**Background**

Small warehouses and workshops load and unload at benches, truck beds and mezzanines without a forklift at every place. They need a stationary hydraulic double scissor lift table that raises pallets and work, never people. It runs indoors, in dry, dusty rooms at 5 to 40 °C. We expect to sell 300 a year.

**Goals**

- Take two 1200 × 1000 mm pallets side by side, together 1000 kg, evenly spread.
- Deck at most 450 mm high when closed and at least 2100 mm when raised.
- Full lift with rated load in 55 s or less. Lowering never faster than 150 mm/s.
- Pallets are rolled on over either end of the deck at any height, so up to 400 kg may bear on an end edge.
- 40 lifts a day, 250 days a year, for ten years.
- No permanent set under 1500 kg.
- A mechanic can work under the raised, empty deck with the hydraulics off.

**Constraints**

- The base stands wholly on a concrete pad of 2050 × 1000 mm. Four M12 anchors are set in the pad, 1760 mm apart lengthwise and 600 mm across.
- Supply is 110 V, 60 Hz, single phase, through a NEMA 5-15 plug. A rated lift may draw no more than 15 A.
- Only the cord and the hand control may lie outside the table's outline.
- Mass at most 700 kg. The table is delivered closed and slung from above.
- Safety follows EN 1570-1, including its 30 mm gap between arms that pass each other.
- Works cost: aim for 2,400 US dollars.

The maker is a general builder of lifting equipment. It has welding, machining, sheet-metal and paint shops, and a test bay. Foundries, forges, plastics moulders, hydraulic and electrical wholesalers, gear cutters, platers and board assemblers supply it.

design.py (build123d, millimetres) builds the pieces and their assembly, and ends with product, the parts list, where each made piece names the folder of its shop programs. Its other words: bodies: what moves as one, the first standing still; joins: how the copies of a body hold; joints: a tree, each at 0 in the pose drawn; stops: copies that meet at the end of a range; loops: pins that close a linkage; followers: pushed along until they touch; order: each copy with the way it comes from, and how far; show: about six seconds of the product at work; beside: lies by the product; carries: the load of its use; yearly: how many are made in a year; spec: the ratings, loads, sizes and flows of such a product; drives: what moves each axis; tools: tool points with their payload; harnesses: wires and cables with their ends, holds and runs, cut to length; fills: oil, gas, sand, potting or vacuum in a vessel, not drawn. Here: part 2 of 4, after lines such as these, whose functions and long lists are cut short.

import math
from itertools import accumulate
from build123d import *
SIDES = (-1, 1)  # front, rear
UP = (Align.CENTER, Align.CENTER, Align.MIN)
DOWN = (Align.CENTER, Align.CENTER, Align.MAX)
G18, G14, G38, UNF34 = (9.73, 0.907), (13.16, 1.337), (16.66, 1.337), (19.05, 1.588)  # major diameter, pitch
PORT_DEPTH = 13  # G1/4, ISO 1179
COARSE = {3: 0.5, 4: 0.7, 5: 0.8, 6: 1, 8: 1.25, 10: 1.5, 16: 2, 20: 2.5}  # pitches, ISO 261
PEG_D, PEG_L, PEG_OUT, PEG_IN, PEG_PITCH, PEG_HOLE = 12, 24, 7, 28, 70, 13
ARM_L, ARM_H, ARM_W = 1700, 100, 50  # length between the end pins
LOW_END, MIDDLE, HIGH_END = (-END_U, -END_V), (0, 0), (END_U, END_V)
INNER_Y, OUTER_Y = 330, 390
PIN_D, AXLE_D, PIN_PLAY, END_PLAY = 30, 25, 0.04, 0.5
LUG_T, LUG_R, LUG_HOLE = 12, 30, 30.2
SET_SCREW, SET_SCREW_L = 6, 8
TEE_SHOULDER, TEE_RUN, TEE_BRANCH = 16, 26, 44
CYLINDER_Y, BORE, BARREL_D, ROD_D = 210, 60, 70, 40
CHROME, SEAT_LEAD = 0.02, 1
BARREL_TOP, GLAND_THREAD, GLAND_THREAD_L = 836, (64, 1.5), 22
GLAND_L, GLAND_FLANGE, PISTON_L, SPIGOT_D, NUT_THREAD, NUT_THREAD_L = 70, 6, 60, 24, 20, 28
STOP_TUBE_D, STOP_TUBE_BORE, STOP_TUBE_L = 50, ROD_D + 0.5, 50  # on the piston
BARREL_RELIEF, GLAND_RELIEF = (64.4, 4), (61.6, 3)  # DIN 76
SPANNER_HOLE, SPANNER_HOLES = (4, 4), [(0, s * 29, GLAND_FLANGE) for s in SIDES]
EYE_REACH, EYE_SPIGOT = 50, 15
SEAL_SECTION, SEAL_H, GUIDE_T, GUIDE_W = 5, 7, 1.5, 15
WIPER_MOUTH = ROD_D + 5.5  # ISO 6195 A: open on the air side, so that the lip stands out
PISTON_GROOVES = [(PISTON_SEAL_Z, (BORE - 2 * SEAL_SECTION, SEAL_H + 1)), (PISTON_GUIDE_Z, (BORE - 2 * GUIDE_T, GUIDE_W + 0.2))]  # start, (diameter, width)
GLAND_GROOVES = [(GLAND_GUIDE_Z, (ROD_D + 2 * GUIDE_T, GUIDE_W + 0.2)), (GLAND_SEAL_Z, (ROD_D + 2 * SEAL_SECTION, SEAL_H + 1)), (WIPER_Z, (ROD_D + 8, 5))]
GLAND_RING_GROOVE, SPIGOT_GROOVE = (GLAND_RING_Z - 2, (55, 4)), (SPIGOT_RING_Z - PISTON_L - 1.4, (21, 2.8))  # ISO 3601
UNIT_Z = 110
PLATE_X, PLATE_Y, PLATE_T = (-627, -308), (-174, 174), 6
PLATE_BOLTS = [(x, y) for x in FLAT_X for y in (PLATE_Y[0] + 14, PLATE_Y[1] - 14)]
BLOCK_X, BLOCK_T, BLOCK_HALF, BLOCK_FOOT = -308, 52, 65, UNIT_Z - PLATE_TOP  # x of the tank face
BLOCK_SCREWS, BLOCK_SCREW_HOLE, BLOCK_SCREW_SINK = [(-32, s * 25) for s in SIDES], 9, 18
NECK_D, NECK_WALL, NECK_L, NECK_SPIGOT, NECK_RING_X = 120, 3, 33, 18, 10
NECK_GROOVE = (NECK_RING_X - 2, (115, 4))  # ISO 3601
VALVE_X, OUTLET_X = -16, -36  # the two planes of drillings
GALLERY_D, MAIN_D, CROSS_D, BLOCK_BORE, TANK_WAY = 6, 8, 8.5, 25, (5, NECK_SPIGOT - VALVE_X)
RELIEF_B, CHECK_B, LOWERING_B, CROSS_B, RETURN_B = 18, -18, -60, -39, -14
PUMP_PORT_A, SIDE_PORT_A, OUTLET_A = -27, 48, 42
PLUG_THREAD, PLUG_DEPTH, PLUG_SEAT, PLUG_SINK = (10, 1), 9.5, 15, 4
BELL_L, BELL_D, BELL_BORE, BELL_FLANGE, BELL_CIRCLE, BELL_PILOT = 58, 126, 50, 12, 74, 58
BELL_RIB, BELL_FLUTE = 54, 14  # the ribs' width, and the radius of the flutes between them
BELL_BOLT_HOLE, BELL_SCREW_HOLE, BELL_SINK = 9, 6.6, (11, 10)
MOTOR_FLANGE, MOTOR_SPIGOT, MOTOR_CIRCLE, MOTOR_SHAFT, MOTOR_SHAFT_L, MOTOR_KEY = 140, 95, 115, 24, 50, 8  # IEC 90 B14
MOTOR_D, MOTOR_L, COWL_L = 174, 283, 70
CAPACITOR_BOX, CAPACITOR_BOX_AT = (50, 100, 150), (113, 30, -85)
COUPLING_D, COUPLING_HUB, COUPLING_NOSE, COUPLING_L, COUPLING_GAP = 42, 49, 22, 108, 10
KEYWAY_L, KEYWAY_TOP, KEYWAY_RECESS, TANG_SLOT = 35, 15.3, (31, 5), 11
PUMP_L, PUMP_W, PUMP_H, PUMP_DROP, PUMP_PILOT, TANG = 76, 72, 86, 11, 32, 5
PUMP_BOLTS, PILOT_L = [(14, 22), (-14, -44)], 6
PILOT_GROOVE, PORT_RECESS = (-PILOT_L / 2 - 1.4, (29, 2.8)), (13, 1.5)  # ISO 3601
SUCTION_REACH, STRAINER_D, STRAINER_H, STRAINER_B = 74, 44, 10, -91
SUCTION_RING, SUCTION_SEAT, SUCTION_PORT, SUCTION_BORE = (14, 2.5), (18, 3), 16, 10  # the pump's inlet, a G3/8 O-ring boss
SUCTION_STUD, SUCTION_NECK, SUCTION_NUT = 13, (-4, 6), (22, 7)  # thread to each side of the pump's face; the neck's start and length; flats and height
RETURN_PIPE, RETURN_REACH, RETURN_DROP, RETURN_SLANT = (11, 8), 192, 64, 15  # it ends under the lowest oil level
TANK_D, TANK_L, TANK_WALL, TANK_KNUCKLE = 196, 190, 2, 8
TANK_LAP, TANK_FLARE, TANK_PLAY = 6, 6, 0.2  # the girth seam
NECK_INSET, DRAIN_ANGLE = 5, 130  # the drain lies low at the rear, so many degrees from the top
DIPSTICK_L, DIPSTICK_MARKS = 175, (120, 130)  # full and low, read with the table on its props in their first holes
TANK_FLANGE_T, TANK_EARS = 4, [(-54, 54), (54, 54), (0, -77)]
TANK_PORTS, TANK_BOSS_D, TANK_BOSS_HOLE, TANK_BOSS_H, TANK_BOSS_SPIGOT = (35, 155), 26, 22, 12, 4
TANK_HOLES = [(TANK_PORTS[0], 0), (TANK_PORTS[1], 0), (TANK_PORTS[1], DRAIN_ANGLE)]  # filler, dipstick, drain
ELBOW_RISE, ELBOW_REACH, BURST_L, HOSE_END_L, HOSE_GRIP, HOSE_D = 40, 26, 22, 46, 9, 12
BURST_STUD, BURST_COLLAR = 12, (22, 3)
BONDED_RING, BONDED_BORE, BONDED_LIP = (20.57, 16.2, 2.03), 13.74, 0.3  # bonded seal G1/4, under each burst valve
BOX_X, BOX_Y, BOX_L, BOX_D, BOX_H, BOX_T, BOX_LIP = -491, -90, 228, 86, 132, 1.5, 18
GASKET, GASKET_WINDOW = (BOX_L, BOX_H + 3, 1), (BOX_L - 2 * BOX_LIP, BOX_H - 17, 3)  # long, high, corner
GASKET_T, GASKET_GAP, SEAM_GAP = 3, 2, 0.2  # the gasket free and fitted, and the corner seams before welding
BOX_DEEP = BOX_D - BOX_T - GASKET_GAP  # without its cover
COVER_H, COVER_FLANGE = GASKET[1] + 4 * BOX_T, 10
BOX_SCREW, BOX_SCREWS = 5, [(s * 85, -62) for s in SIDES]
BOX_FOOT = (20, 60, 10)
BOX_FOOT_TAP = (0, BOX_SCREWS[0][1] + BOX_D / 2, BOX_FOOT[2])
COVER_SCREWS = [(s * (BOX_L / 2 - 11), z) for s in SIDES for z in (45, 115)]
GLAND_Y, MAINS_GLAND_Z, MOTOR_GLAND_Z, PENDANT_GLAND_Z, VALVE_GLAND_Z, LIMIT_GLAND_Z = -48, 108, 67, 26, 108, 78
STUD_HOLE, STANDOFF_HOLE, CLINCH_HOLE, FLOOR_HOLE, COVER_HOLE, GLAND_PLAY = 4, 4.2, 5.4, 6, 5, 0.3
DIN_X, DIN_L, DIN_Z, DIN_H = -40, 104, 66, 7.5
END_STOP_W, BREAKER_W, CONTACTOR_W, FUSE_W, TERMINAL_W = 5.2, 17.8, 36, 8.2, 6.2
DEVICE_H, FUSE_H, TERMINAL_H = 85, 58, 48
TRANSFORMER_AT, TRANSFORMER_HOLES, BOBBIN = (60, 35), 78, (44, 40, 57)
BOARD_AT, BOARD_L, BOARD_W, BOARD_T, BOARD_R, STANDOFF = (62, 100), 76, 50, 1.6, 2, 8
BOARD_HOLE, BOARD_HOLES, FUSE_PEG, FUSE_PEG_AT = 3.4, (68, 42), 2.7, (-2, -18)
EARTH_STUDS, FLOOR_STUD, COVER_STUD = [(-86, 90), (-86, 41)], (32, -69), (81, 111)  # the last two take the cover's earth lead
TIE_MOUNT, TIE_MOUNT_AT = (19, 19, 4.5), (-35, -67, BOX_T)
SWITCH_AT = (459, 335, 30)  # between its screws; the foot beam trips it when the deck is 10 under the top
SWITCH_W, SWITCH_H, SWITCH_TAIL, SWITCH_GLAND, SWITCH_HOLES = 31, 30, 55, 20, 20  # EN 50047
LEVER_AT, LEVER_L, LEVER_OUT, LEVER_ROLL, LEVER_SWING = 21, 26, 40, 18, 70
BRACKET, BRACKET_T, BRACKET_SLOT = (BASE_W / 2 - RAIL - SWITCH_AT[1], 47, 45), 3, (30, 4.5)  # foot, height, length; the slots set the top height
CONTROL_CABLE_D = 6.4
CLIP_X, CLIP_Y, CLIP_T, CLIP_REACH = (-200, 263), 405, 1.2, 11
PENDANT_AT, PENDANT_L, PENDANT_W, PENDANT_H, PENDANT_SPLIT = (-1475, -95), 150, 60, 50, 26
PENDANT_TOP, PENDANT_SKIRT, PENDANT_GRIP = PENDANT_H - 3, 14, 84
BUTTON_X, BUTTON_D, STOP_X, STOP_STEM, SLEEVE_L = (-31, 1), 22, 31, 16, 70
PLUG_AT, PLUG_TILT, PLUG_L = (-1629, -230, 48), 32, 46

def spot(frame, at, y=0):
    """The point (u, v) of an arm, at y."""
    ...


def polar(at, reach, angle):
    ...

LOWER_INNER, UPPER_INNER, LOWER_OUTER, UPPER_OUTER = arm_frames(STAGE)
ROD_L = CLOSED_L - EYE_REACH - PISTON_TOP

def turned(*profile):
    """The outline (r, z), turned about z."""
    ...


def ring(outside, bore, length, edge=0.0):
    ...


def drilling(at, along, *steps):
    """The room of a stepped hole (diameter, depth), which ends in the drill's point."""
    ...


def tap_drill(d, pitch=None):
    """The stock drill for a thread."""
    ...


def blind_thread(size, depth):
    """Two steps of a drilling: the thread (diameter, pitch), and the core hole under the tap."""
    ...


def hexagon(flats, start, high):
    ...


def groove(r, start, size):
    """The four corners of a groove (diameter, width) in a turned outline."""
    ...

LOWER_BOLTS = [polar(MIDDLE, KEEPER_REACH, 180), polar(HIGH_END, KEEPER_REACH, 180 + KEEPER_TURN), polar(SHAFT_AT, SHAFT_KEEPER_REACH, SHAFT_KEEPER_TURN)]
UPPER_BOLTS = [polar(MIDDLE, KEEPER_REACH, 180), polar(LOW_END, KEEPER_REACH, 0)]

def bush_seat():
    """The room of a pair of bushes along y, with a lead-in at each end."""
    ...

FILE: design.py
def make_gland():
    """The flange seats on the barrel's end at z = 0."""
    r, body, thread, bore, relief = BARREL_D / 2, BORE / 2 - 0.04, GLAND_THREAD[0] / 2, ROD_D / 2 + 0.2, GLAND_RELIEF[0] / 2
    mouth, inside = WIPER_MOUTH / 2, [corner for start, size in GLAND_GROOVES for corner in groove(bore, start, size)]
    with BuildPart() as gland:
        add(turned((bore, -GLAND_L), (body - 1, -GLAND_L), (body, 2 - GLAND_L), *groove(body, *GLAND_RING_GROOVE), (body, -GLAND_THREAD_L), (thread - 1, -GLAND_THREAD_L), (thread, 1 - GLAND_THREAD_L),
                   (thread, -GLAND_RELIEF[1]), (relief, -GLAND_RELIEF[1]), (relief, 0), (r, 0), (r, GLAND_FLANGE - 1), (r - 1, GLAND_FLANGE),
                   (mouth, GLAND_FLANGE), (mouth, inside[-1][1]), *inside[-2::-1]))
        for at in SPANNER_HOLES:
            add(drilling(at, (0, 0, -1), SPANNER_HOLE), mode=Mode.SUBTRACT)
    return gland.part


def make_piston():
    """Its stop tube meets the gland at the end of the stroke, and keeps the two guide rings apart."""
    r, bore, tube, clear, top = BORE / 2 - 0.2, SPIGOT_D / 2, STOP_TUBE_D / 2, STOP_TUBE_BORE / 2, PISTON_L + STOP_TUBE_L
    grooves = [corner for start, size in PISTON_GROOVES for corner in groove(r, start, size)]
    return turned((bore, 0), (r - 1, 0), (r, 1), *grooves, (r, PISTON_L - 1), (r - 1, PISTON_L), (tube, PISTON_L), (tube, top - 0.5), (tube - 0.5, top),
                  (clear + 0.5, top), (clear, top - 0.5), (clear, PISTON_L), (bore + 0.8, PISTON_L), (bore, PISTON_L - 2))


def make_piston_rod():
    """The piston's shoulder is on z = 0; the chrome brings the rod to size."""
    r, spigot, thread, end = ROD_D / 2 - CHROME, (SPIGOT_D - PIN_PLAY) / 2, NUT_THREAD / 2, -PISTON_L - NUT_THREAD_L
    return turned((0, end), (thread - 2, end), (thread, end + 2), (thread, 6 - PISTON_L), (spigot, 10 - PISTON_L), *groove(spigot, *SPIGOT_GROOVE), (spigot, 0), (r - 1.5, 0), (r, 4),
                  (r, ROD_L - 3), (r - 3, ROD_L), (spigot, ROD_L), (spigot, ROD_L + EYE_SPIGOT - 2), (spigot - 1, ROD_L + EYE_SPIGOT - 1), (0, ROD_L + EYE_SPIGOT - 1))


def make_rod_eye():
    with BuildPart() as eye:
        with BuildSketch(Plane.XZ):
            Circle(LUG_R)
            Rectangle(2 * LUG_R, EYE_REACH, align=(Align.CENTER, Align.MAX))
        extrude(amount=ARM_W / 2, both=True)
        add(bush_seat(), mode=Mode.SUBTRACT)
        with Locations((0, 0, -EYE_REACH)):
            Cylinder(SPIGOT_D / 2, EYE_SPIGOT, align=UP, mode=Mode.SUBTRACT)
    return eye.part


def u_cup(bore):
    """The heel is on z = 0 and the lips open upward; they are drawn pressed 0.5 into their seats."""
    r, w, h = bore / 2, SEAL_SECTION, SEAL_H
    return turned((r + 0.1, 0), (r + w - 0.1, 0), (r + w - 0.25, 0.4 * h), (r + w + 0.5, 0.82 * h), (r + w - 0.6, h), (r + 0.7 * w, h), (r + w / 2, 0.55 * h), (r + 0.3 * w, h), (r + 0.6, h), (r - 0.5, 0.82 * h), (r + 0.25, 0.4 * h))


def make_piston_seal():
    return u_cup(BORE - 2 * SEAL_SECTION)


def make_rod_seal():
    return u_cup(ROD_D)


def make_rod_wiper():
    r = ROD_D / 2
    return turned((r + 1, 0), (r + 4, 0), (r + 4, 5), (r + 2.5, 5), (r + 0.5, 8), (r - 0.3, 7.6), (r + 1, 4))


def guide_ring(outside, bore):
    with BuildPart() as band:
        add(ring(outside, bore, GUIDE_W))
        Box(outside, 2, GUIDE_W, align=(Align.MIN, Align.CENTER, Align.MIN), mode=Mode.SUBTRACT)
    return band.part


def make_piston_guide_ring():
    return guide_ring(BORE - 0.06, BORE - 2 * GUIDE_T)


def make_rod_guide_ring():
    return guide_ring(ROD_D + 2 * GUIDE_T, ROD_D + 0.02)


def o_ring(bore, cord):
    with BuildPart() as seal:
        Torus((bore + cord) / 2, cord / 2)
    return seal.part


def make_piston_nut():
    with BuildPart() as nut:
        add(hexagon(30, 0, 18))
        with Locations((0, 0, 18)):
            Cone(14.1, 12, 6, align=UP)
        Hole(NUT_THREAD / 2)
    return nut.part


def make_cylinder_vent():
    with BuildPart() as vent:
        add(hexagon(8, 0, 4))
        Cylinder(2.5, 4, align=DOWN)
        Hole(1)
    return vent.part


# Oil fittings, all G1/4 but the plugs


def make_bonded_seal_ring():
    return ring(*BONDED_RING)


def make_bonded_seal_lip():
    """Drawn free, standing out of its ring on both sides."""
    r, web, high = BONDED_BORE / 2, BONDED_RING[1] / 2, BONDED_RING[2]
    lower = [(r, 0.3 * high), (r + (web - r) / 4, -BONDED_LIP), ((r + web) / 2, -BONDED_LIP), (web, 0)]
    return turned(*lower, *[(x, high - z) for x, z in lower[::-1]])


def make_burst_valve():
    """Its collar covers the bonded seal's ring."""
    with BuildPart() as valve:
        add(hexagon(19, 0, BURST_L))
        Cylinder(BURST_COLLAR[0] / 2, BURST_COLLAR[1], align=UP)
        Cylinder(G14[0] / 2, BURST_STUD, align=DOWN)
        with Locations((0, 0, BURST_L)):
            CounterBoreHole(GALLERY_D / 2, G14[0] / 2, 13)
    return valve.part


def make_stud_elbow():
    with BuildPart() as elbow:
        Cylinder(G14[0] / 2, 11, align=DOWN)
        add(hexagon(19, 0, 8))
        Cylinder(6.5, ELBOW_RISE, align=UP)
        with Locations(Location((0, 0, ELBOW_RISE), (0, 90, 0))):
            Box(16, 14, 16)
            Cylinder(G14[0] / 2, ELBOW_REACH, align=UP)
            Cylinder(GALLERY_D / 2 - 0.25, ELBOW_REACH, align=UP, mode=Mode.SUBTRACT)
        add(drilling((0, 0, -11), (0, 0, 1), (GALLERY_D, ELBOW_RISE + 14)), mode=Mode.SUBTRACT)
    return elbow.part


def make_bulkhead_tee():
    """The run lies along y, the branch along z."""
    with BuildPart() as tee:
        Box(16, 18, 18)
        Cylinder(G14[0] / 2, 2 * TEE_RUN, rotation=(90, 0, 0))
        Cylinder(G14[0] / 2, TEE_BRANCH, align=UP)
        add(hexagon(19, TEE_SHOULDER - 5, 5))
        Cylinder(GALLERY_D / 2, 2 * TEE_RUN, rotation=(90, 0, 0), mode=Mode.SUBTRACT)
        Cylinder(GALLERY_D / 2 - 0.25, TEE_BRANCH, align=UP, mode=Mode.SUBTRACT)
    return tee.part


def thin_nut(flats, thread, high):
    with BuildPart() as nut:
        add(hexagon(flats, 0, high))
        Hole(thread / 2)
    return nut.part


def make_bulkhead_nut():
    return thin_nut(19, G14[0], 6)


def make_hose_end():
    with BuildPart() as end:
        add(hexagon(19, 0, 15))
        add(turned((0, 15), (5, 15), (5, 18), (7.5, 18), (8.5, 19), (8.5, HOSE_END_L), (0, HOSE_END_L)))
        Cylinder(G14[0] / 2, HOSE_GRIP, align=UP, mode=Mode.SUBTRACT)
        Hole(GALLERY_D / 2 - 0.5)
    return end.part


def screw_plug(thread, length, collar, high, key):
    with BuildPart() as plug:
        Cylinder(collar / 2, high, align=UP)
        Cylinder(thread / 2, length, align=DOWN)
        add(hexagon(key, high - 5, 5), mode=Mode.SUBTRACT)
    return plug.part


def make_gallery_plug():
    return screw_plug(PLUG_THREAD[0], 8, 14, 3, 5)


def make_tank_plug():
    return screw_plug(G38[0], 12, 22, 4, 8)


# Power unit; round pieces lie along z, with a along x and b along y

GALLERIES = [  # mouth, way in, (diameter, length), depth of the plug's seat
    ((VALVE_X, PUMP_PORT_A, BLOCK_HALF), (0, 0, -1), (MAIN_D, BLOCK_HALF - CHECK_B), 0),  # pump to relief and check valve
    ((VALVE_X, -SIDE_PORT_A, -BLOCK_FOOT), (0, 0, 1), (GALLERY_D, BLOCK_FOOT + CHECK_B), PLUG_SINK),  # check valve to lowering valve
    ((VALVE_X, SIDE_PORT_A, -BLOCK_FOOT), (0, 0, 1), (GALLERY_D, BLOCK_FOOT + RETURN_B + 4), PLUG_SINK),  # flow control to return filter
    ((-BLOCK_T, -SIDE_PORT_A, CROSS_B), (1, 0, 0), (GALLERY_D, BLOCK_T + VALVE_X + 4), 0),  # across to the outlet's plane
    ((OUTLET_X, -BLOCK_HALF, CROSS_B), (0, 1, 0), (CROSS_D, BLOCK_HALF + OUTLET_A + 4), 0),  # on to the outlet
]
CAVITIES = [((VALVE_X, s * BLOCK_HALF, b), (0, -s, 0), length) for s, b, length in (  # mouth, way in, depth from the mouth to the end of the hole beyond the nose
    (-1, RELIEF_B, BLOCK_HALF + PUMP_PORT_A + 4), (-1, CHECK_B, BLOCK_HALF + PUMP_PORT_A + 4), (-1, LOWERING_B, BLOCK_HALF + 2), (1, LOWERING_B, BLOCK_HALF + 2))]
CAVITY = [(UNF34[0], 13.5), (tap_drill(*UNF34), 19), (12.7, 28.5), (12.4, 29.5)]  # size 08, 3/4-16 UNF: thread, side port, reamed nose, its run-out
CAVITY_SEAT, SEAT_TAPER, NOSE_LEAD, NOSE_TAPER = (20.6, 2.5), 15, 2, 30  # the O-ring's seat at the mouth, ISO 11926, and the lead-in for the nose seal
HEAD_RING, NOSE_RING, NOSE_RING_Z = (16.36, 2.21), (9.25, 1.78), -24.5
OUTLET, OUTLET_L = (OUTLET_X, OUTLET_A, BLOCK_HALF), BLOCK_HALF - CROSS_B + 4
TANK_WAYS = [(NECK_SPIGOT, *at) for at in ((PUMP_PORT_A, 0), (-SIDE_PORT_A, RELIEF_B), (SIDE_PORT_A, RETURN_B))]  # from the pump, from the relief valve, to the return filter
BELL_SCREWS = [polar(MIDDLE, BELL_CIRCLE / 2, 45 + 90 * k) for k in range(4)]
MOTOR_BOLTS = [polar(MIDDLE, MOTOR_CIRCLE / 2, 45 + 90 * k) for k in range(4)]
BLOCK_TAPS = {  # mouths, way in, thread, its depth
    "pump": ([(NECK_SPIGOT, *at) for at in PUMP_BOLTS], (-1, 0, 0), 8, 16),
    "tank": ([(0, *at) for at in TANK_EARS], (-1, 0, 0), 6, 14),
    "bell": ([(-BLOCK_T, *at) for at in BELL_SCREWS], (1, 0, 0), 6, 14),
    "plate": ([(*at, -BLOCK_FOOT) for at in BLOCK_SCREWS], (0, 0, 1), 8, 16),
}


def cavity(at, way, length):
    """The room of a cartridge valve, and of the hole beyond its nose."""
    (mouth, seat), (_, floor), (nose, _) = CAVITY_SEAT, *CAVITY[1:3]
    with BuildPart() as room:
        add(drilling(at, way, *CAVITY, (MAIN_D, length)))
        with Locations(Plane(at, z_dir=way)):
            Cone(mouth / 2, mouth / 2 - seat * math.tan(math.radians(SEAT_TAPER)), seat, align=UP)
            with Locations((0, 0, floor)):
                Cone(nose / 2 + NOSE_LEAD * math.tan(math.radians(NOSE_TAPER)), nose / 2, NOSE_LEAD, align=UP)
    return room.part


def make_manifold():
    """The tank face is on x = 0."""
    r, inward = NECK_D / 2 - 0.08, (-1, 0, 0)
    holes = [
        *[drilling(at, way, *([(PLUG_SEAT, sink)] if sink else []), *blind_thread(PLUG_THREAD, sink + PLUG_DEPTH), size) for at, way, size, sink in GALLERIES],
        *[cavity(*place) for place in CAVITIES],
        *[drilling(at, inward, *(blind_thread(G18, PLUG_DEPTH) if at == TANK_WAYS[-1] else ()), TANK_WAY) for at in TANK_WAYS],
        *[drilling(at, way, *blind_thread((d, COARSE[d]), depth)) for mouths, way, d, depth in BLOCK_TAPS.values() for at in mouths],
        drilling(OUTLET, (0, 0, -1), *blind_thread(G14, PORT_DEPTH), (MAIN_D, OUTLET_L))]
    pump, bell, passage, floor = PUMP_PILOT / 2, BELL_PILOT / 2, BLOCK_BORE / 2, NECK_SPIGOT - PILOT_L - 1
    with BuildPart() as block:
        with Locations((0, 0, -BLOCK_FOOT)):
            Box(BLOCK_T, 2 * BLOCK_HALF, BLOCK_FOOT + BLOCK_HALF, align=(Align.MAX, Align.CENTER, Align.MIN))
        add(Plane.YZ * turned((0, 0), (r, 0), *groove(r, *NECK_GROOVE), (r, NECK_SPIGOT - 2), (r - 1, NECK_SPIGOT), (0, NECK_SPIGOT)))
        add(Plane.YZ * turned((0, -BLOCK_T), (bell + 0.5, -BLOCK_T), (bell, 0.5 - BLOCK_T), (bell, 3 - BLOCK_T), (passage, 3 - BLOCK_T), (passage, floor), (pump, floor),
                              (pump, NECK_SPIGOT - 1.3), (pump + 0.7, NECK_SPIGOT), (0, NECK_SPIGOT)), mode=Mode.SUBTRACT)
        for hole in holes:
            add(hole, mode=Mode.SUBTRACT)
    return block.part


def cartridge():
    """Size 08 screw-in valve; the hexagon seats on z = 0."""
    r = UNF34[0] / 2
    with BuildPart() as valve:
        add(hexagon(22.2, 0, 8))
        add(turned((0, 0), (0, -18), (3.5, -18), (3.5, -28), (6.32, -28), *groove(6.32, NOSE_RING_Z - 1.2, (9.9, 2.4)), (6.32, -21), (4.85, -21), (4.85, -13), (r, -13), (r, -3), (8.2, -3), (8.2, 0)))
    return valve.part


def make_check_valve():
    return cartridge()


def make_relief_valve():
    with BuildPart() as valve:
        add(cartridge())
        Cylinder(9, 36, align=UP)
        add(hexagon(17, 36, 6))
        add(turned((0, 42), (8, 42), (8, 57), (5, 60), (0, 60)))
    return valve.part


def make_flow_control_valve():
    with BuildPart() as valve:
        add(cartridge())
        add(hexagon(13, 8, 5))
        Cylinder(4, 26, align=UP)
    return valve.part


def make_lowering_valve():
    with BuildPart() as valve:
        add(cartridge())
        add(turned((0, 8), (9, 8), (9, 12), (6.5, 12), (6.5, 60), (10, 60), (10, 68), (5, 68), (5, 75), (0, 75)))
    return valve.part


def make_valve_coil():
    with BuildPart() as coil:
        with BuildSketch(Plane.XY.offset(12)):
            RectangleRounded(38, 38, 6)
            Circle(6.5, mode=Mode.SUBTRACT)
        extrude(amount=48)
        with Locations((33, 0, 36)):
            Box(30, 28, 28)
    return coil.part


def make_bell_housing():
    """The motor's flange seats on z = 0. It tapers from there to the manifold, with a flute for the spanner at each motor bolt."""
    bore, seat, flange, body, pilot = BELL_BORE / 2, MOTOR_SPIGOT / 2, MOTOR_FLANGE / 2, BELL_D / 2, BELL_PILOT / 2 - 0.02
    with BuildPart() as bell:
        add(turned((bore, 3.5), (seat, 3.5), (seat, 0.5), (seat + 0.5, 0), (flange - 0.5, 0), (flange, 0.5), (flange, BELL_FLANGE),
                   (body, BELL_L), (pilot, BELL_L), (pilot, BELL_L + 2), (pilot - 0.5, BELL_L + 2.5), (bore, BELL_L + 2.5)))
        with BuildSketch(Plane.XY.offset(BELL_FLANGE)):
            with GridLocations(BELL_RIB + flange, BELL_RIB + flange, 2, 2):
                RectangleRounded(flange, flange, BELL_FLUTE)
        extrude(amount=BELL_L, mode=Mode.SUBTRACT)
        with Locations(*MOTOR_BOLTS):
            Hole(BELL_BOLT_HOLE / 2)
        with Locations(*[Location((*at, 0), (180, 0, 0)) for at in BELL_SCREWS]):
            CounterBoreHole(BELL_SCREW_HOLE / 2, BELL_SINK[0] / 2, BELL_SINK[1])
    return bell.part


def make_coupling():
    """Keyed to the motor's shaft, DIN 6885, with a recess for the broach; the slot in its nose drives the pump's tang."""
    bore, hub, nose, recess = MOTOR_SHAFT / 2, COUPLING_D / 2, COUPLING_NOSE / 2, KEYWAY_RECESS[0] / 2
    deep = KEYWAY_L + KEYWAY_RECESS[1]
    with BuildPart() as coupling:
        add(turned((0, deep + 2), (bore, deep + 2), (bore, deep), (recess, deep), (recess, KEYWAY_L), (bore, KEYWAY_L), (bore, 0.5), (bore + 0.5, 0), (hub - 0.5, 0), (hub, 0.5), (hub, COUPLING_HUB),
                   (nose + 1, COUPLING_HUB), (nose, COUPLING_HUB + 1), (nose, COUPLING_L - 1), (nose - 1, COUPLING_L), (0, COUPLING_L)))
        Box(MOTOR_KEY, KEYWAY_TOP, KEYWAY_L, align=(Align.CENTER, Align.MIN, Align.MIN), mode=Mode.SUBTRACT)
        with Locations((0, 0, COUPLING_L)):
            Box(COUPLING_NOSE, TANG, TANG_SLOT, align=DOWN, mode=Mode.SUBTRACT)
        with Locations(Location((hub, 0, KEYWAY_L / 2), (0, 90, 0))):
            Hole(SET_SCREW / 2, hub - bore + 2)
    return coupling.part


def make_motor_housing():
    front = -47
    with BuildPart() as housing:
        with BuildSketch(Plane.XY.offset(front)):
            Circle(77)
            with PolarLocations(78, 36):
                Rectangle(17.5, 3)
        extrude(amount=COWL_L - MOTOR_L - front)
        add(turned((0, 3), (0, front - 12), (84, front - 12), (84, front + 8), (MOTOR_FLANGE / 2, -14), (MOTOR_FLANGE / 2, 0), (MOTOR_SPIGOT / 2 - 0.01, 0), (MOTOR_SPIGOT / 2 - 0.01, 3)))
        with Locations(*MOTOR_BOLTS):
            Hole(4, 15)
        Hole(MOTOR_SHAFT / 2 + 0.05)
    return housing.part


def make_motor_cowl():
    with BuildPart() as cowl:
        with Locations((0, 0, -MOTOR_L)):
            Cylinder(MOTOR_D / 2, COWL_L, align=UP)
        fillet(cowl.edges().group_by(Axis.Z)[0], 9)
        with Locations((0, 0, 3 - MOTOR_L)):
            Cylinder(MOTOR_D / 2 - 5, COWL_L, align=UP, mode=Mode.SUBTRACT)
        with BuildSketch(Plane.XY.offset(-MOTOR_L)):
            for r in (62, 52, 42, 32, 22):
                Circle(r + 3)
                Circle(r - 3, mode=Mode.SUBTRACT)
            with PolarLocations(0, 3):
                Rectangle(MOTOR_D, 7, mode=Mode.SUBTRACT)
        extrude(amount=4, mode=Mode.SUBTRACT)
    return cowl.part


def make_motor_terminal_box():
    """Holds the capacitors too."""
    with BuildPart() as box:
        with Locations(CAPACITOR_BOX_AT):
            Box(*CAPACITOR_BOX)
        fillet(box.edges(), 6)
        with Locations((85, 5, -110)):
            Box(10, 36, 80)
        Cylinder(86.78, MOTOR_L, align=DOWN, mode=Mode.SUBTRACT)
    return box.part


def make_motor_shaft():
    with BuildPart() as shaft:
        with Locations((0, 0, MOTOR_SHAFT_L)):
            Cylinder(MOTOR_SHAFT / 2, MOTOR_SHAFT_L + MOTOR_L - 17, align=DOWN)
        chamfer(shaft.edges().group_by(Axis.Z)[-1], 1)
        with BuildSketch(Plane.XZ):
            with Locations((0, MOTOR_SHAFT_L / 2 + 1)):
                SlotOverall(40, MOTOR_KEY, rotation=90)
        extrude(amount=-15)
        with Locations((0, 0, COWL_L / 2 - MOTOR_L)):
            Cylinder(17, 28)
            with PolarLocations(38, 7):
                Box(49, 3, 28)
    return shaft.part


def make_pump_housing():
    """Its face, with the pressure port, seats on the manifold at z = 0; the O-ring on its pilot keeps the tank's oil from the coupling."""
    pilot = PUMP_PILOT / 2 - 0.02
    with BuildPart() as pump:
        with BuildSketch():
            with Locations((0, -PUMP_DROP)):
                RectangleRounded(PUMP_W, PUMP_H, 22)
        extrude(amount=PUMP_L)
        add(turned((0, -PILOT_L), (pilot, -PILOT_L), *groove(pilot, *PILOT_GROOVE), (pilot, 0), (0, 0)))
        Hole(6.05, 50)
        with Locations((0, 0, 30)):
            Cylinder(13.1, 10.2, mode=Mode.SUBTRACT)
        with Locations(*PUMP_BOLTS):
            Hole(4.25)
        add(drilling((PUMP_PORT_A, 0, 0), (0, 0, 1), PORT_RECESS, (GALLERY_D, 30)), mode=Mode.SUBTRACT)
        add(drilling((0, -PUMP_DROP, PUMP_L), (0, 0, -1), SUCTION_SEAT, (G38[0], SUCTION_PORT), (SUCTION_BORE, 20)), mode=Mode.SUBTRACT)
    return pump.part


def make_pump_shaft():
    with BuildPart() as shaft:
        with Locations((0, 0, -20)):
            Cylinder(6, 69.5, align=UP)
            with Locations(*[(0, s * (TANG - 0.05)) for s in SIDES]):
                Box(12, TANG, 12, align=UP, mode=Mode.SUBTRACT)
        with Locations((0, 0, 30)):
            Cylinder(13, 10)  # the driving gear
    return shaft.part


def make_suction_strainer():
    """Elbow pipe and gauze head, sold together. The O-ring seals on the stud's plain neck at any turn, so the leg is set plumb and then locked by the nut."""
    drop, r, end = -STRAINER_B - PUMP_DROP, G38[0] / 2, SUCTION_REACH + 9
    with BuildPart() as strainer:
        add(turned((0, -SUCTION_STUD), (r, -SUCTION_STUD), *groove(r, SUCTION_NECK[0], (SUCTION_RING[0], SUCTION_NECK[1])), (r, end), (0, end)))
        add(Plane((0, 0, SUCTION_REACH), z_dir=(0, -1, 0)) * turned((0, 0), (7, 0), (7, drop - STRAINER_H), (STRAINER_D / 2, drop - STRAINER_H + 3), (STRAINER_D / 2, drop - 3), (STRAINER_D / 2 - 3, drop), (0, drop)))
        add(drilling((0, 0, -SUCTION_STUD), (0, 0, 1), (SUCTION_BORE, SUCTION_STUD + SUCTION_REACH + 3)), mode=Mode.SUBTRACT)
        add(drilling((0, -drop, SUCTION_REACH), (0, 1, 0), (11, drop)), mode=Mode.SUBTRACT)
    return strainer.part


def make_suction_lock_nut():
    """Drawn with the captive washer that closes the O-ring's seat"""
    flats, high = SUCTION_NUT
    with BuildPart() as nut:
        add(thin_nut(flats, G38[0], high))
        add(ring(flats - 1, SUCTION_RING[0] + 0.2, 1))
    return nut.part


def make_return_filter():
    """Elbow pipe and sintered element, sold together; the element points to -y."""
    r, bore = RETURN_PIPE[0] / 2, RETURN_PIPE[1]
    with BuildPart() as element:
        Cylinder(G18[0] / 2, 7, align=DOWN)
        add(hexagon(13, 0, 5))
        Cylinder(r, RETURN_REACH, align=UP)
        with Locations(Plane((0, 0, RETURN_REACH), z_dir=(0, -1, 0))):
            Sphere(r + 1)
            Cylinder(r, RETURN_DROP, align=UP)
            with Locations((0, 0, RETURN_DROP)):
                Cylinder(r + 1, 20, align=DOWN)
        add(drilling((0, 0, RETURN_REACH + 4.5), (0, 0, -1), (bore, RETURN_REACH), (GALLERY_D, RETURN_REACH + 12)), mode=Mode.SUBTRACT)
        add(drilling((0, -RETURN_DROP, RETURN_REACH), (0, 1, 0), (bore - 0.5, RETURN_DROP)), mode=Mode.SUBTRACT)
    return element.part


def tank_port(along, angle):
    """A place on the tank's wall, facing out."""
    return Rot(0, 0, -angle) * Location((0, TANK_D / 2, along), (-90, 0, 0))


def tank_cup(*wall):
    """A spun half of the tank, its bottom on z = 0; wall: the corners (r, z) of its inside, above the knuckle."""
    r = TANK_D / 2
    with BuildPart() as cup:
        with BuildSketch(Plane.XZ) as section:
            Polygon((0, 0), (r, 0), *[(x + TANK_WALL, z) for x, z in wall], *wall[::-1], (r - TANK_WALL, TANK_WALL), (0, TANK_WALL), align=None)
            for level, radius in enumerate((TANK_KNUCKLE, TANK_KNUCKLE - TANK_WALL)):
                fillet(section.vertices().group_by(Axis.Y)[level].sort_by(Axis.X)[-1], radius)
        revolve(axis=Axis.Z)
    return cup.part


TANK_BORE, TANK_RIM = TANK_D / 2 - TANK_WALL, (TANK_L + TANK_LAP) / 2
PLAIN_WALL = [(TANK_BORE, TANK_RIM)]
FLARED_WALL = [(TANK_BORE, TANK_RIM - TANK_LAP - TANK_FLARE), *[(TANK_D / 2 + TANK_PLAY / 2, z) for z in (TANK_RIM - TANK_LAP, TANK_RIM)]]
TANK_FAR_END = Pos(0, 0, TANK_L) * Rot(0, 180, 0)


def make_tank_shoulder():
    """The half at the manifold, with the filler."""
    with BuildPart() as half:
        add(tank_cup(*PLAIN_WALL))
        Hole((NECK_D + TANK_PLAY) / 2 + NECK_WALL)
        with Locations(tank_port(*TANK_HOLES[0])):
            Hole(TANK_BOSS_HOLE / 2, TANK_BOSS_SPIGOT)
    return half.part


def make_tank_end():
    """The closed half; its flared rim laps the other."""
    with BuildPart() as half:
        add(tank_cup(*FLARED_WALL))
        with Locations(*[TANK_FAR_END * tank_port(*hole) for hole in TANK_HOLES[1:]]):
            Hole(TANK_BOSS_HOLE / 2, TANK_BOSS_SPIGOT)
    return half.part


def make_tank_neck():
    """Its bore is finished after flange and shoulder are welded on."""
    bore, length = NECK_D / 2, NECK_L + NECK_INSET
    return turned((bore + 1, 0), (bore + NECK_WALL, 0), (bore + NECK_WALL, length), (bore, length), (bore, 3))


def make_tank_flange():
    with BuildPart() as flange:
        with BuildSketch():
            Circle(NECK_D / 2 + 12)
            with Locations(*TANK_EARS):
                Circle(10)
                Circle(3.3, mode=Mode.SUBTRACT)
            Circle(NECK_D / 2 + NECK_WALL + 0.1, mode=Mode.SUBTRACT)
        extrude(amount=TANK_FLANGE_T)
    return flange.part


def make_tank_boss():
    spigot = TANK_BOSS_HOLE / 2 - 0.15
    return turned((G38[0] / 2, -TANK_BOSS_SPIGOT), (spigot, -TANK_BOSS_SPIGOT), (spigot, 0), (TANK_BOSS_D / 2, 0), (TANK_BOSS_D / 2, TANK_BOSS_H), (G38[0] / 2, TANK_BOSS_H))


def make_filler_cap():
    with BuildPart() as cap:
        add(turned((0, 12), (5, 12), (5, -10), (G38[0] / 2, -10), (G38[0] / 2, 0), (12, 0), (12, 6), (19, 6), (19, 17), (17, 19), (0, 19)))
        with Locations((0, 0, 6)), PolarLocations(20, 12):
            Cylinder(2.5, 13, align=UP, mode=Mode.SUBTRACT)
        with Locations((0, 0, 3)):
            Cylinder(1, 30, rotation=(90, 0, 0), mode=Mode.SUBTRACT)
    return cap.part


def make_dipstick():
    marks = [corner for depth in DIPSTICK_MARKS[::-1] for corner in groove(2, -depth - 0.5, (3, 1))]
    with BuildPart() as stick:
        add(make_tank_plug())
        add(turned((0, -DIPSTICK_L), (2, -DIPSTICK_L), *marks, (2, -6), (0, -6)))
    return stick.part


def make_unit_plate():
    """Drawn in the base's x and y."""
    with BuildPart() as plate:
        with BuildSketch():
            with Locations((PLATE_X[0], PLATE_Y[0])):
                RectangleRounded(PLATE_X[1] - PLATE_X[0], PLATE_Y[1] - PLATE_Y[0], 5, align=Align.MIN)
            with Locations(*PLATE_BOLTS):
                Circle(5, mode=Mode.SUBTRACT)
        extrude(amount=PLATE_T)
        with Locations(*[Location((BLOCK_X + x, a, 0), (180, 0, 0)) for x, a in BLOCK_SCREWS]):
            CounterSinkHole(BLOCK_SCREW_HOLE / 2, BLOCK_SCREW_SINK / 2, counter_sink_angle=90)
    return plate.part


def make_box_foot():
    with BuildPart() as foot:
        Box(*BOX_FOOT, align=UP)
        with Locations(BOX_FOOT_TAP):
            Hole(BOX_SCREW / 2)
    return foot.part

# Electrics

GLANDS = [(-1, MAINS_GLAND_Z, 20), (-1, MOTOR_GLAND_Z, 20), (-1, PENDANT_GLAND_Z, 16), (1, VALVE_GLAND_Z, 16), (1, LIMIT_GLAND_Z, 16)]  # end of the box, z, thread
DIN_STUDS = [(DIN_X + s * (DIN_L / 2 - 6), DIN_Z) for s in SIDES]
TRANSFORMER_STUDS = [(TRANSFORMER_AT[0] + s * TRANSFORMER_HOLES / 2, TRANSFORMER_AT[1]) for s in SIDES]
BOARD_POSTS = [(BOARD_AT[0] + s * BOARD_HOLES[0] / 2, BOARD_AT[1] + t * BOARD_HOLES[1] / 2) for s in SIDES for t in SIDES]
BRACKET_SLOTS = [(0, SWITCH_AT[2] + s * SWITCH_HOLES / 2) for s in SIDES]
DEVICES = {"Rail end stop-1": END_STOP_W, "Circuit breaker-1": BREAKER_W, "Contactor-1": CONTACTOR_W, "Fuse terminal-1": FUSE_W, "Rail terminal-1": TERMINAL_W, "Rail end stop-2": END_STOP_W}
DEVICE_X = {name: DIN_X + end - (DEVICES[name] + sum(DEVICES.values())) / 2 for name, end in zip(DEVICES, accumulate(DEVICES.values()))}
CLAMPS = {  # the wire mouths of each device
    "Circuit breaker-1": {"in": (0, DEVICE_H / 2, 27), "out": (0, -DEVICE_H / 2, 19), "branch": (0, -DEVICE_H / 2, 35)},
    "Contactor-1": {"1": (-9, -DEVICE_H / 2, 33), "3": (9, -DEVICE_H / 2, 33), "2": (-9, DEVICE_H / 2, 33), "4": (9, DEVICE_H / 2, 33), "A1": (-4, DEVICE_H / 2, 12), "A2": (4, DEVICE_H / 2, 12)},
    "Fuse terminal-1": {"in": (0, -FUSE_H / 2, 35), "out": (0, FUSE_H / 2, 35)},
    "Rail terminal-1": {"in": (0, TERMINAL_H / 2, 19), "branch": (0, TERMINAL_H / 2, 31), "out": (0, -TERMINAL_H / 2, 19)},
}


def make_control_box():
    """Back, floor, roof and two lipped ends, folded from one sheet. The four corner seams are welded shut, and drawn as folded"""
    fold, deep = 2 * BOX_T, BOX_DEEP
    with BuildPart() as box:
        with BuildSketch(Plane.XY.offset(BOX_H / 2)):
            with Locations((0, -deep / 2)):
                RectangleRounded(BOX_L, deep, fold)
                RectangleRounded(BOX_L - fold, deep - fold, BOX_T, mode=Mode.SUBTRACT)
            with Locations((0, -deep)):
                Rectangle(BOX_L - 2 * BOX_LIP, deep, mode=Mode.SUBTRACT)
        extrude(amount=BOX_H / 2 - BOX_T - SEAM_GAP, both=True)
        with Locations((0, 0, 0), (0, 0, BOX_H)):
            Box(BOX_L, 2 * fold, 2 * fold, mode=Mode.SUBTRACT)
        with Locations((0, 0, BOX_H / 2)):
            add(folded_channel(deep, BOX_H, BOX_L - 2 * fold))
        with Locations((0, -fold, 0), (0, -fold, BOX_H - BOX_T)):
            Box(BOX_L, deep - fold, BOX_T, align=(Align.CENTER, Align.MAX, Align.MIN))
        with BuildSketch(Plane.XZ):
            with Locations(*DIN_STUDS, *TRANSFORMER_STUDS, *EARTH_STUDS):
                Circle(STUD_HOLE / 2)
            with Locations(*BOARD_POSTS):
                Circle(STANDOFF_HOLE / 2)
        extrude(amount=BOX_T, mode=Mode.SUBTRACT)
        with Locations(*[Location((x, -deep, z), (90, 0, 0)) for x, z in COVER_SCREWS]):
            Hole(CLINCH_HOLE / 2, fold)
        with Locations(*BOX_SCREWS):
            Hole(FLOOR_HOLE / 2, fold)
        with Locations(FLOOR_STUD):
            Hole(STUD_HOLE / 2, fold)
        for s, z, thread in GLANDS:
            with Locations(Location((s * BOX_L / 2, GLAND_Y, z), (0, 90, 0))):
                Hole((thread + GLAND_PLAY) / 2, fold)
    return box.part


def folded_angle(deep, high, length, thick=BOX_T):
    """Sheet along x with one leg toward -y and one toward +z."""
    size = 2 * (deep + high)
    with BuildPart() as sheet:
        with BuildSketch(Plane.YZ):
            RectangleRounded(size, size, 2 * thick, align=(Align.MAX, Align.MIN))
            with Locations((-thick, thick)):
                RectangleRounded(size, size, thick, align=(Align.MAX, Align.MIN), mode=Mode.SUBTRACT)
            Rectangle(deep, high, align=(Align.MAX, Align.MIN), mode=Mode.INTERSECT)
        extrude(amount=length / 2, both=True)
    return sheet.part


def folded_channel(deep, high, length):
    """Sheet along x, centred on its back, with both legs toward -y."""
    with BuildPart() as sheet:
        with Locations((0, 0, -high / 2)):
            add(folded_angle(deep, high / 2, length))
        mirror(about=Plane.XY)
    return sheet.part


def on_cover(at):
    """A place (x, z) of the box on its cover, which is drawn upside down about its middle."""
    return at[0], BOX_H / 2 - at[1]


def make_box_cover():
    """Its flanges lap the box's roof and floor, and keep it flat on the gasket."""
    with BuildPart() as cover:
        add(folded_channel(COVER_FLANGE, COVER_H, BOX_L))
        with BuildSketch(Plane.XZ):
            with Locations(*map(on_cover, COVER_SCREWS)):
                Circle(COVER_HOLE / 2)
            with Locations(on_cover(COVER_STUD)):
                Circle(STUD_HOLE / 2)
        extrude(amount=BOX_T, mode=Mode.SUBTRACT)
    return cover.part


def make_cover_gasket():
    """Closed-cell foam, stuck into the cover; it is drawn at its free thickness."""
    with BuildPart() as gasket:
        with BuildSketch():
            RectangleRounded(*GASKET)
            RectangleRounded(*GASKET_WINDOW, mode=Mode.SUBTRACT)
            with Locations(*map(on_cover, COVER_SCREWS)):
                Circle(COVER_HOLE / 2, mode=Mode.SUBTRACT)
        extrude(amount=GASKET_T)
    return gasket.part


def make_control_board():
    with BuildPart() as board:
        with BuildSketch():
            RectangleRounded(BOARD_L, BOARD_W, BOARD_R)
            with GridLocations(*BOARD_HOLES, 2, 2):
                Circle(BOARD_HOLE / 2, mode=Mode.SUBTRACT)
            with Locations(FUSE_PEG_AT):
                Circle(FUSE_PEG / 2, mode=Mode.SUBTRACT)
        extrude(amount=BOARD_T)
    return board.part


def make_device_rail():
    """Top hat rail 35 x 7.5, EN 60715."""
    with BuildPart() as rail:
        Box(DIN_L, 27, DIN_H, align=UP)
        with Locations((0, 0, DIN_H)):
            Box(DIN_L, 35, 1, align=DOWN)
            Box(DIN_L, 25, DIN_H - 1, align=DOWN, mode=Mode.SUBTRACT)
        with Locations(*[(x - DIN_X, 0) for x, _ in DIN_STUDS]):
            Hole(2.3)
    return rail.part


def rail_device(name, high, shoulder, nose, deep):
    """A case that clips over the rail's flanges."""
    wide = DEVICES[name]
    with BuildPart() as case:
        with Locations((0, 0, DIN_H - 3)):
            Box(wide, high, shoulder, align=UP)
            Box(wide, nose, deep, align=UP)
        Box(wide, 33.8, DIN_H, align=UP, mode=Mode.SUBTRACT)
        with Locations((0, 0, DIN_H)):
            Box(wide, 35, 1, align=DOWN, mode=Mode.SUBTRACT)
        for mouth in CLAMPS.get(name, {}).values():
            with Locations(mouth):
                Box(4.8, 12, 4.8, mode=Mode.SUBTRACT)
    return case.part


def make_circuit_breaker():
    with BuildPart() as breaker:
        add(rail_device("Circuit breaker-1", DEVICE_H, 47, 45, 66))
        with Locations(Location((0, 0, 64), (-35, 0, 0))):
            Box(12, 4, 16, align=UP)
    return breaker.part


def make_contactor():
    return rail_device("Contactor-1", DEVICE_H, 47, 45, 66)


def make_fuse_terminal():
    return rail_device("Fuse terminal-1", FUSE_H, 38, 44, 54)


def make_rail_terminal():
    return rail_device("Rail terminal-1", TERMINAL_H, 34, 33, 45)


def make_rail_end_stop():
    return rail_device("Rail end stop-1", TERMINAL_H, 20, 33, 33)


def make_transformer():
    with BuildPart() as transformer:
        Box(TRANSFORMER_HOLES + 10, 14, 1, align=UP)
        Box(*BOBBIN, align=UP)
        with Locations((0, 0, 12)):
            Box(66, 55, 34, align=UP)
        with GridLocations(TRANSFORMER_HOLES, 0, 2, 1):
            Hole(2.3)
    return transformer.part


def make_tie_mount():
    """The cable runs along x, over the bridge."""
    long, wide, high = TIE_MOUNT
    with BuildPart() as mount:
        Box(long, wide, 1.5, align=UP)
        Box(9, 6, high, align=UP)
        with Locations((0, 0, 1.5)):
            Box(4.5, 6, 1.8, align=UP, mode=Mode.SUBTRACT)
    return mount.part


def cable_gland(thread, flats, high, cable):
    with BuildPart() as gland:
        add(turned((0, -8), (thread / 2, -8), (thread / 2, 7), (flats / 2 - 0.5, 7), (flats / 2 - 0.5, high - 4), (cable / 2 + 1.5, high), (0, high)))
        add(hexagon(flats, 0, 5))
        add(hexagon(flats, 7, 9))
        Hole(cable / 2)
    return gland.part


def make_switch_bracket():
    with BuildPart() as bracket:
        add(folded_angle(*BRACKET, BRACKET_T))
        with BuildSketch(Plane.XZ):
            with Locations(*BRACKET_SLOTS):
                SlotCenterToCenter(*BRACKET_SLOT)
        extrude(amount=BRACKET_T, mode=Mode.SUBTRACT)
    return bracket.part


def make_limit_switch():
    """Its back is on z = 0, its screws on y = 0, and its head toward +y."""
    with BuildPart() as body:
        with BuildSketch():
            with Locations((0, -SWITCH_TAIL)):
                RectangleRounded(SWITCH_W, SWITCH_TAIL + 10, 2, align=(Align.CENTER, Align.MIN))
            RectangleRounded(22, LEVER_AT + 11, 2, align=(Align.CENTER, Align.MIN))
            with GridLocations(SWITCH_HOLES, 0, 2, 1):
                Circle(2.15, mode=Mode.SUBTRACT)
        extrude(amount=SWITCH_H)
        with Locations(Location((0, -SWITCH_TAIL, SWITCH_H / 2), (90, 0, 0))):
            Cylinder(10, SWITCH_GLAND, align=UP)
        with Locations((0, LEVER_AT, SWITCH_H)):
            Hole(4.05, 20)
    return body.part


def make_limit_lever():
    """Shaft, arm and roller; the shaft is on the z axis, and the arm points to -x."""
    arm_z = LEVER_OUT - 6
    with BuildPart() as lever:
        add(turned((0, 11), (4, 11), (4, SWITCH_H + 0.2), (6, SWITCH_H + 0.2), (6, arm_z), (0, arm_z)))
        with BuildSketch(Plane.XY.offset(arm_z)):
            with Locations((-LEVER_L / 2, 0)):
                SlotCenterToCenter(LEVER_L, 12)
        extrude(amount=3)
        with Locations((-LEVER_L, 0, LEVER_OUT)):
            Cylinder(LEVER_ROLL / 2, 6)
    return lever.part


def make_cable_clip():
    """Nylon P-clip, screwed shut; the cable runs along y."""
    with BuildPart() as clip:
        with BuildSketch(Plane.XZ):
            Rectangle(CLIP_REACH + 5, 2 * CLIP_T, align=Align.MIN)
            with Locations((0, CONTROL_CABLE_D / 2 + CLIP_T)):
                Circle(CONTROL_CABLE_D / 2 + CLIP_T)
                Circle(CONTROL_CABLE_D / 2, mode=Mode.SUBTRACT)
        extrude(amount=5, both=True)
        with Locations((CLIP_REACH, 0)):
            Hole(2.2)
    return clip.part


def make_pendant_case():
    with BuildPart() as case:
        with BuildSketch():
            RectangleRounded(PENDANT_L - 4, PENDANT_W - 4, 10)
        extrude(amount=PENDANT_SPLIT)
        fillet(case.edges().group_by(Axis.Z)[0], 4)
        with Locations(Location((PENDANT_L / 2 - 2, 0, PENDANT_SPLIT), (0, 90, 0))):
            Cone(8, 5.5, SLEEVE_L + 2, align=UP)
            with Locations((0, 0, 2)):
                Cylinder(12, 14, align=UP)
            for k in range(7):
                with Locations((0, 0, 20 + 7.5 * k)):
                    Cylinder(10.5 - 0.5 * k, 4.5, align=UP)
    return case.part


def make_pendant_cover():
    end, grip, slant = PENDANT_L / 2, PENDANT_GRIP / 2, PENDANT_SPLIT - PENDANT_SKIRT
    with BuildPart() as cover:
        with BuildSketch(Plane.XZ) as side:
            Polygon((-end, PENDANT_SKIRT), (-grip - slant, PENDANT_SKIRT), (-grip, PENDANT_SPLIT), (grip, PENDANT_SPLIT), (grip + slant, PENDANT_SKIRT),
                    (end, PENDANT_SKIRT), (end, PENDANT_TOP), (-end, PENDANT_TOP), align=None)
            fillet(side.vertices().group_by(Axis.X)[0].sort_by(Axis.Y)[-1], 21)
        extrude(amount=PENDANT_W / 2, both=True)
        with BuildSketch(Plane.YZ):
            RectangleRounded(PENDANT_W, 2 * PENDANT_TOP, 7)
        extrude(amount=end, both=True, mode=Mode.INTERSECT)
        with BuildSketch():
            RectangleRounded(PENDANT_L, PENDANT_W, 12)
        extrude(amount=PENDANT_TOP, mode=Mode.INTERSECT)
        add(make_pendant_case(), mode=Mode.SUBTRACT)
        with Locations(*[(x, 0, PENDANT_TOP) for x in BUTTON_X]):
            Cone(BUTTON_D / 2 + 4.5, BUTTON_D / 2 + 3, 6, align=UP)
            Hole(BUTTON_D / 2 + 0.1, 10)
        with Locations((STOP_X, 0, PENDANT_TOP)):
            Hole(STOP_STEM / 2 + 0.1, 13)
    return cover.part


def make_pendant_button():
    r = BUTTON_D / 2
    return turned((0, -10), (r, -10), (r, 3), (r - 1, 4), (0, 4))


def make_stop_button():
    r = STOP_STEM / 2
    return turned((0, -12), (r, -12), (r, 9), (14.5, 9), (14.5, 20), (12.5, 22.5), (0, 23))


def make_mains_plug():
    """NEMA 5-15P; its face is on z = 0 and the cord leaves along z."""
    with BuildPart() as plug:
        for z, size in ((0, (26, 27, 8)), (8, (26, 27, 8)), (30, (18, 17, 7))):
            with BuildSketch(Plane.XY.offset(z)):
                RectangleRounded(*size)
        loft(ruled=True)
        Cylinder(6, PLUG_L, align=UP)
        for k in range(4):
            with Locations((0, 0, 31.5 + 4 * k)):
                Cylinder(7.7 - 0.3 * k, 2.5, align=UP)
    return plug.part


def make_plug_blade():
    with BuildPart() as blade:
        Box(1.5, 6.35, 17.5, align=DOWN)
        with Locations(Location((0, 0, -11.7), (0, 90, 0))):
            Hole(1.6)
    return blade.part


def make_plug_earth_pin():
    return turned((0, 0), (0, -20.6), (1.2, -20.6), (2.4, -19), (2.4, 0))


# Standard fasteners; a screw bears on z = 0 and points to -z


def hex_bolt(d, length):
    flats, high = {6: (10, 4), 8: (13, 5.3), 10: (16, 6.4)}[d]
    with BuildPart() as bolt:
        add(hexagon(flats, 0, high))
        add(turned((0, 0), (flats, 0), (flats, high - 0.3 * flats), (flats / 2, high), (0, high)), mode=Mode.INTERSECT)
        Cylinder(d / 2, length, align=DOWN)
    return bolt.part


def cap_screw(d, length):
    head, key = {4: (7, 3), 5: (8.5, 4), 6: (10, 5), 8: (13, 6)}[d]
    with BuildPart() as screw:
        Cylinder(head / 2, d, align=UP)
        Cylinder(d / 2, length, align=DOWN)
        add(hexagon(key, 0.45 * d, d), mode=Mode.SUBTRACT)
    return screw.part


def pan_screw(d, length):
    head, high = {3: (5.6, 2.4), 4: (8, 3.1)}[d]
    with BuildPart() as screw:
        add(turned((0, -length), (d / 2, -length), (d / 2, 0), (head / 2, 0), (head / 2, 0.45 * high), (0.3 * head, high), (0, high)))
        with Locations((0, 0, high)), PolarLocations(0, 2, angular_range=180):
            Box(d, 0.8, high, mode=Mode.SUBTRACT)
    return screw.part


def make_manifold_screw():
    with BuildPart() as screw:
        add(turned((0, -20), (4, -20), (4, -4.96), (8.96, 0), (0, 0)))
        add(hexagon(5, -3.5, 3.5), mode=Mode.SUBTRACT)
    return screw.part


def make_set_screw():
    with BuildPart() as screw:
        add(turned((0, -SET_SCREW_L), (2.4, -SET_SCREW_L), (3, 0.6 - SET_SCREW_L), (3, 0), (0, 0)))
        add(hexagon(3, -3, 3), mode=Mode.SUBTRACT)
    return screw.part


def make_prop_peg():
    with BuildPart() as peg:
        Cylinder(PEG_D / 2, PEG_L, align=UP)
        chamfer(peg.edges().filter_by(GeomType.CIRCLE), PEG_D / 10)
    return peg.part


def make_clinch_nut():
    return turned((2, -0.9), (2.7, -0.9), (2.7, 0), (3.95, 0), (3.95, 2), (2, 2))


def clinch_stud(length):
    return turned((0, 0), (2, 0), (2, length - 0.5), (1.5, length), (0, length))


# Places

X, Y, Z = Vector(1, 0, 0), Vector(0, 1, 0), Vector(0, 0, 1)


def aimed(at, way, x_way=None):
    """A place whose z points the given way."""
    return Location(Plane(at, x_dir=x_way, z_dir=way))


def across(at, side, out=0, x_way=X):
    """On a pin's axis, facing one side and moved out toward it."""
    return aimed(at + Y * side * out, Y * side, x_way)


def on_axis(x, a=0, b=0):
    """In the power unit, facing the tank."""
    return aimed((x, a, UNIT_Z + b), X, Y)


def on_back(at, out=BOX_T):
    """On the control box's back, facing its cover."""
    return BOX * aimed((at[0], -out, at[1]), -Y, X)


def point(place, x=0, y=0, z=0):
    return (place * Pos(x, y, z)).position


def way_of(place, axis=Z):
    return (place * Pos(axis)).position - place.position


ARMS = {  # frame, side, y of the middle
    f"{piece}-{n}": (frame, s, s * y)
    for piece, frame, y in (("Lower inner arm", LOWER_INNER, INNER_Y), ("Upper inner arm", UPPER_INNER, INNER_Y), ("Lower outer arm", LOWER_OUTER, OUTER_Y), ("Upper outer arm", UPPER_OUTER, OUTER_Y))
    for n, s in enumerate(SIDES, 1)}
LOWER_INNERS, UPPER_INNERS, LOWER_OUTERS, UPPER_OUTERS = [list(ARMS)[k:k + 2] for k in range(0, len(ARMS), 2)]


def on_arm(name, at=MIDDLE):
    return spot(ARMS[name][0], at, ARMS[name][2])


def arm_place(name):
    return Pos(0, ARMS[name][2], 0) * ARMS[name][0] * Rot(0, 180 * (name in UPPER_INNERS + UPPER_OUTERS), 0)


def outside(name, at, toward=None):
    """On an arm's outer face, with x toward another of its points."""
    return across(on_arm(name, at), ARMS[name][1], ARM_W / 2, on_arm(name, toward) - on_arm(name, at) if toward else X)


BUSHED = [(a, at) for arms, spots in ((LOWER_INNERS, (MIDDLE, HIGH_END)), (UPPER_INNERS, (LOW_END, MIDDLE))) for a in arms for at in spots]
PINNED = [(a, *pair) for arms, spots, bolts in ((LOWER_OUTERS, (MIDDLE, HIGH_END), LOWER_BOLTS), (UPPER_OUTERS, (MIDDLE, LOW_END), UPPER_BOLTS)) for a in arms for pair in zip(spots, bolts)]
INSERTED = [(a, at) for arms, bolts in ((LOWER_OUTERS, LOWER_BOLTS), (UPPER_OUTERS, UPPER_BOLTS)) for a in arms for at in bolts]
BOSSED = [pin for pin in PINNED if pin[1] != HIGH_END]  # the others sit in the knee eyes
FORKED = [(a, at, side * ARMS[a][1])  # with the side that the pin comes from: four rollers, then the base and deck pivots
          for arms, at, side in ((LOWER_OUTERS, LOW_END, -1), (UPPER_INNERS, HIGH_END, 1), (LOWER_INNERS, LOW_END, -1), (UPPER_OUTERS, HIGH_END, 1)) for a in arms]
CAPPED = LOWER_INNERS + UPPER_INNERS + UPPER_OUTERS
FLIP = Rot(180, 0, 0)
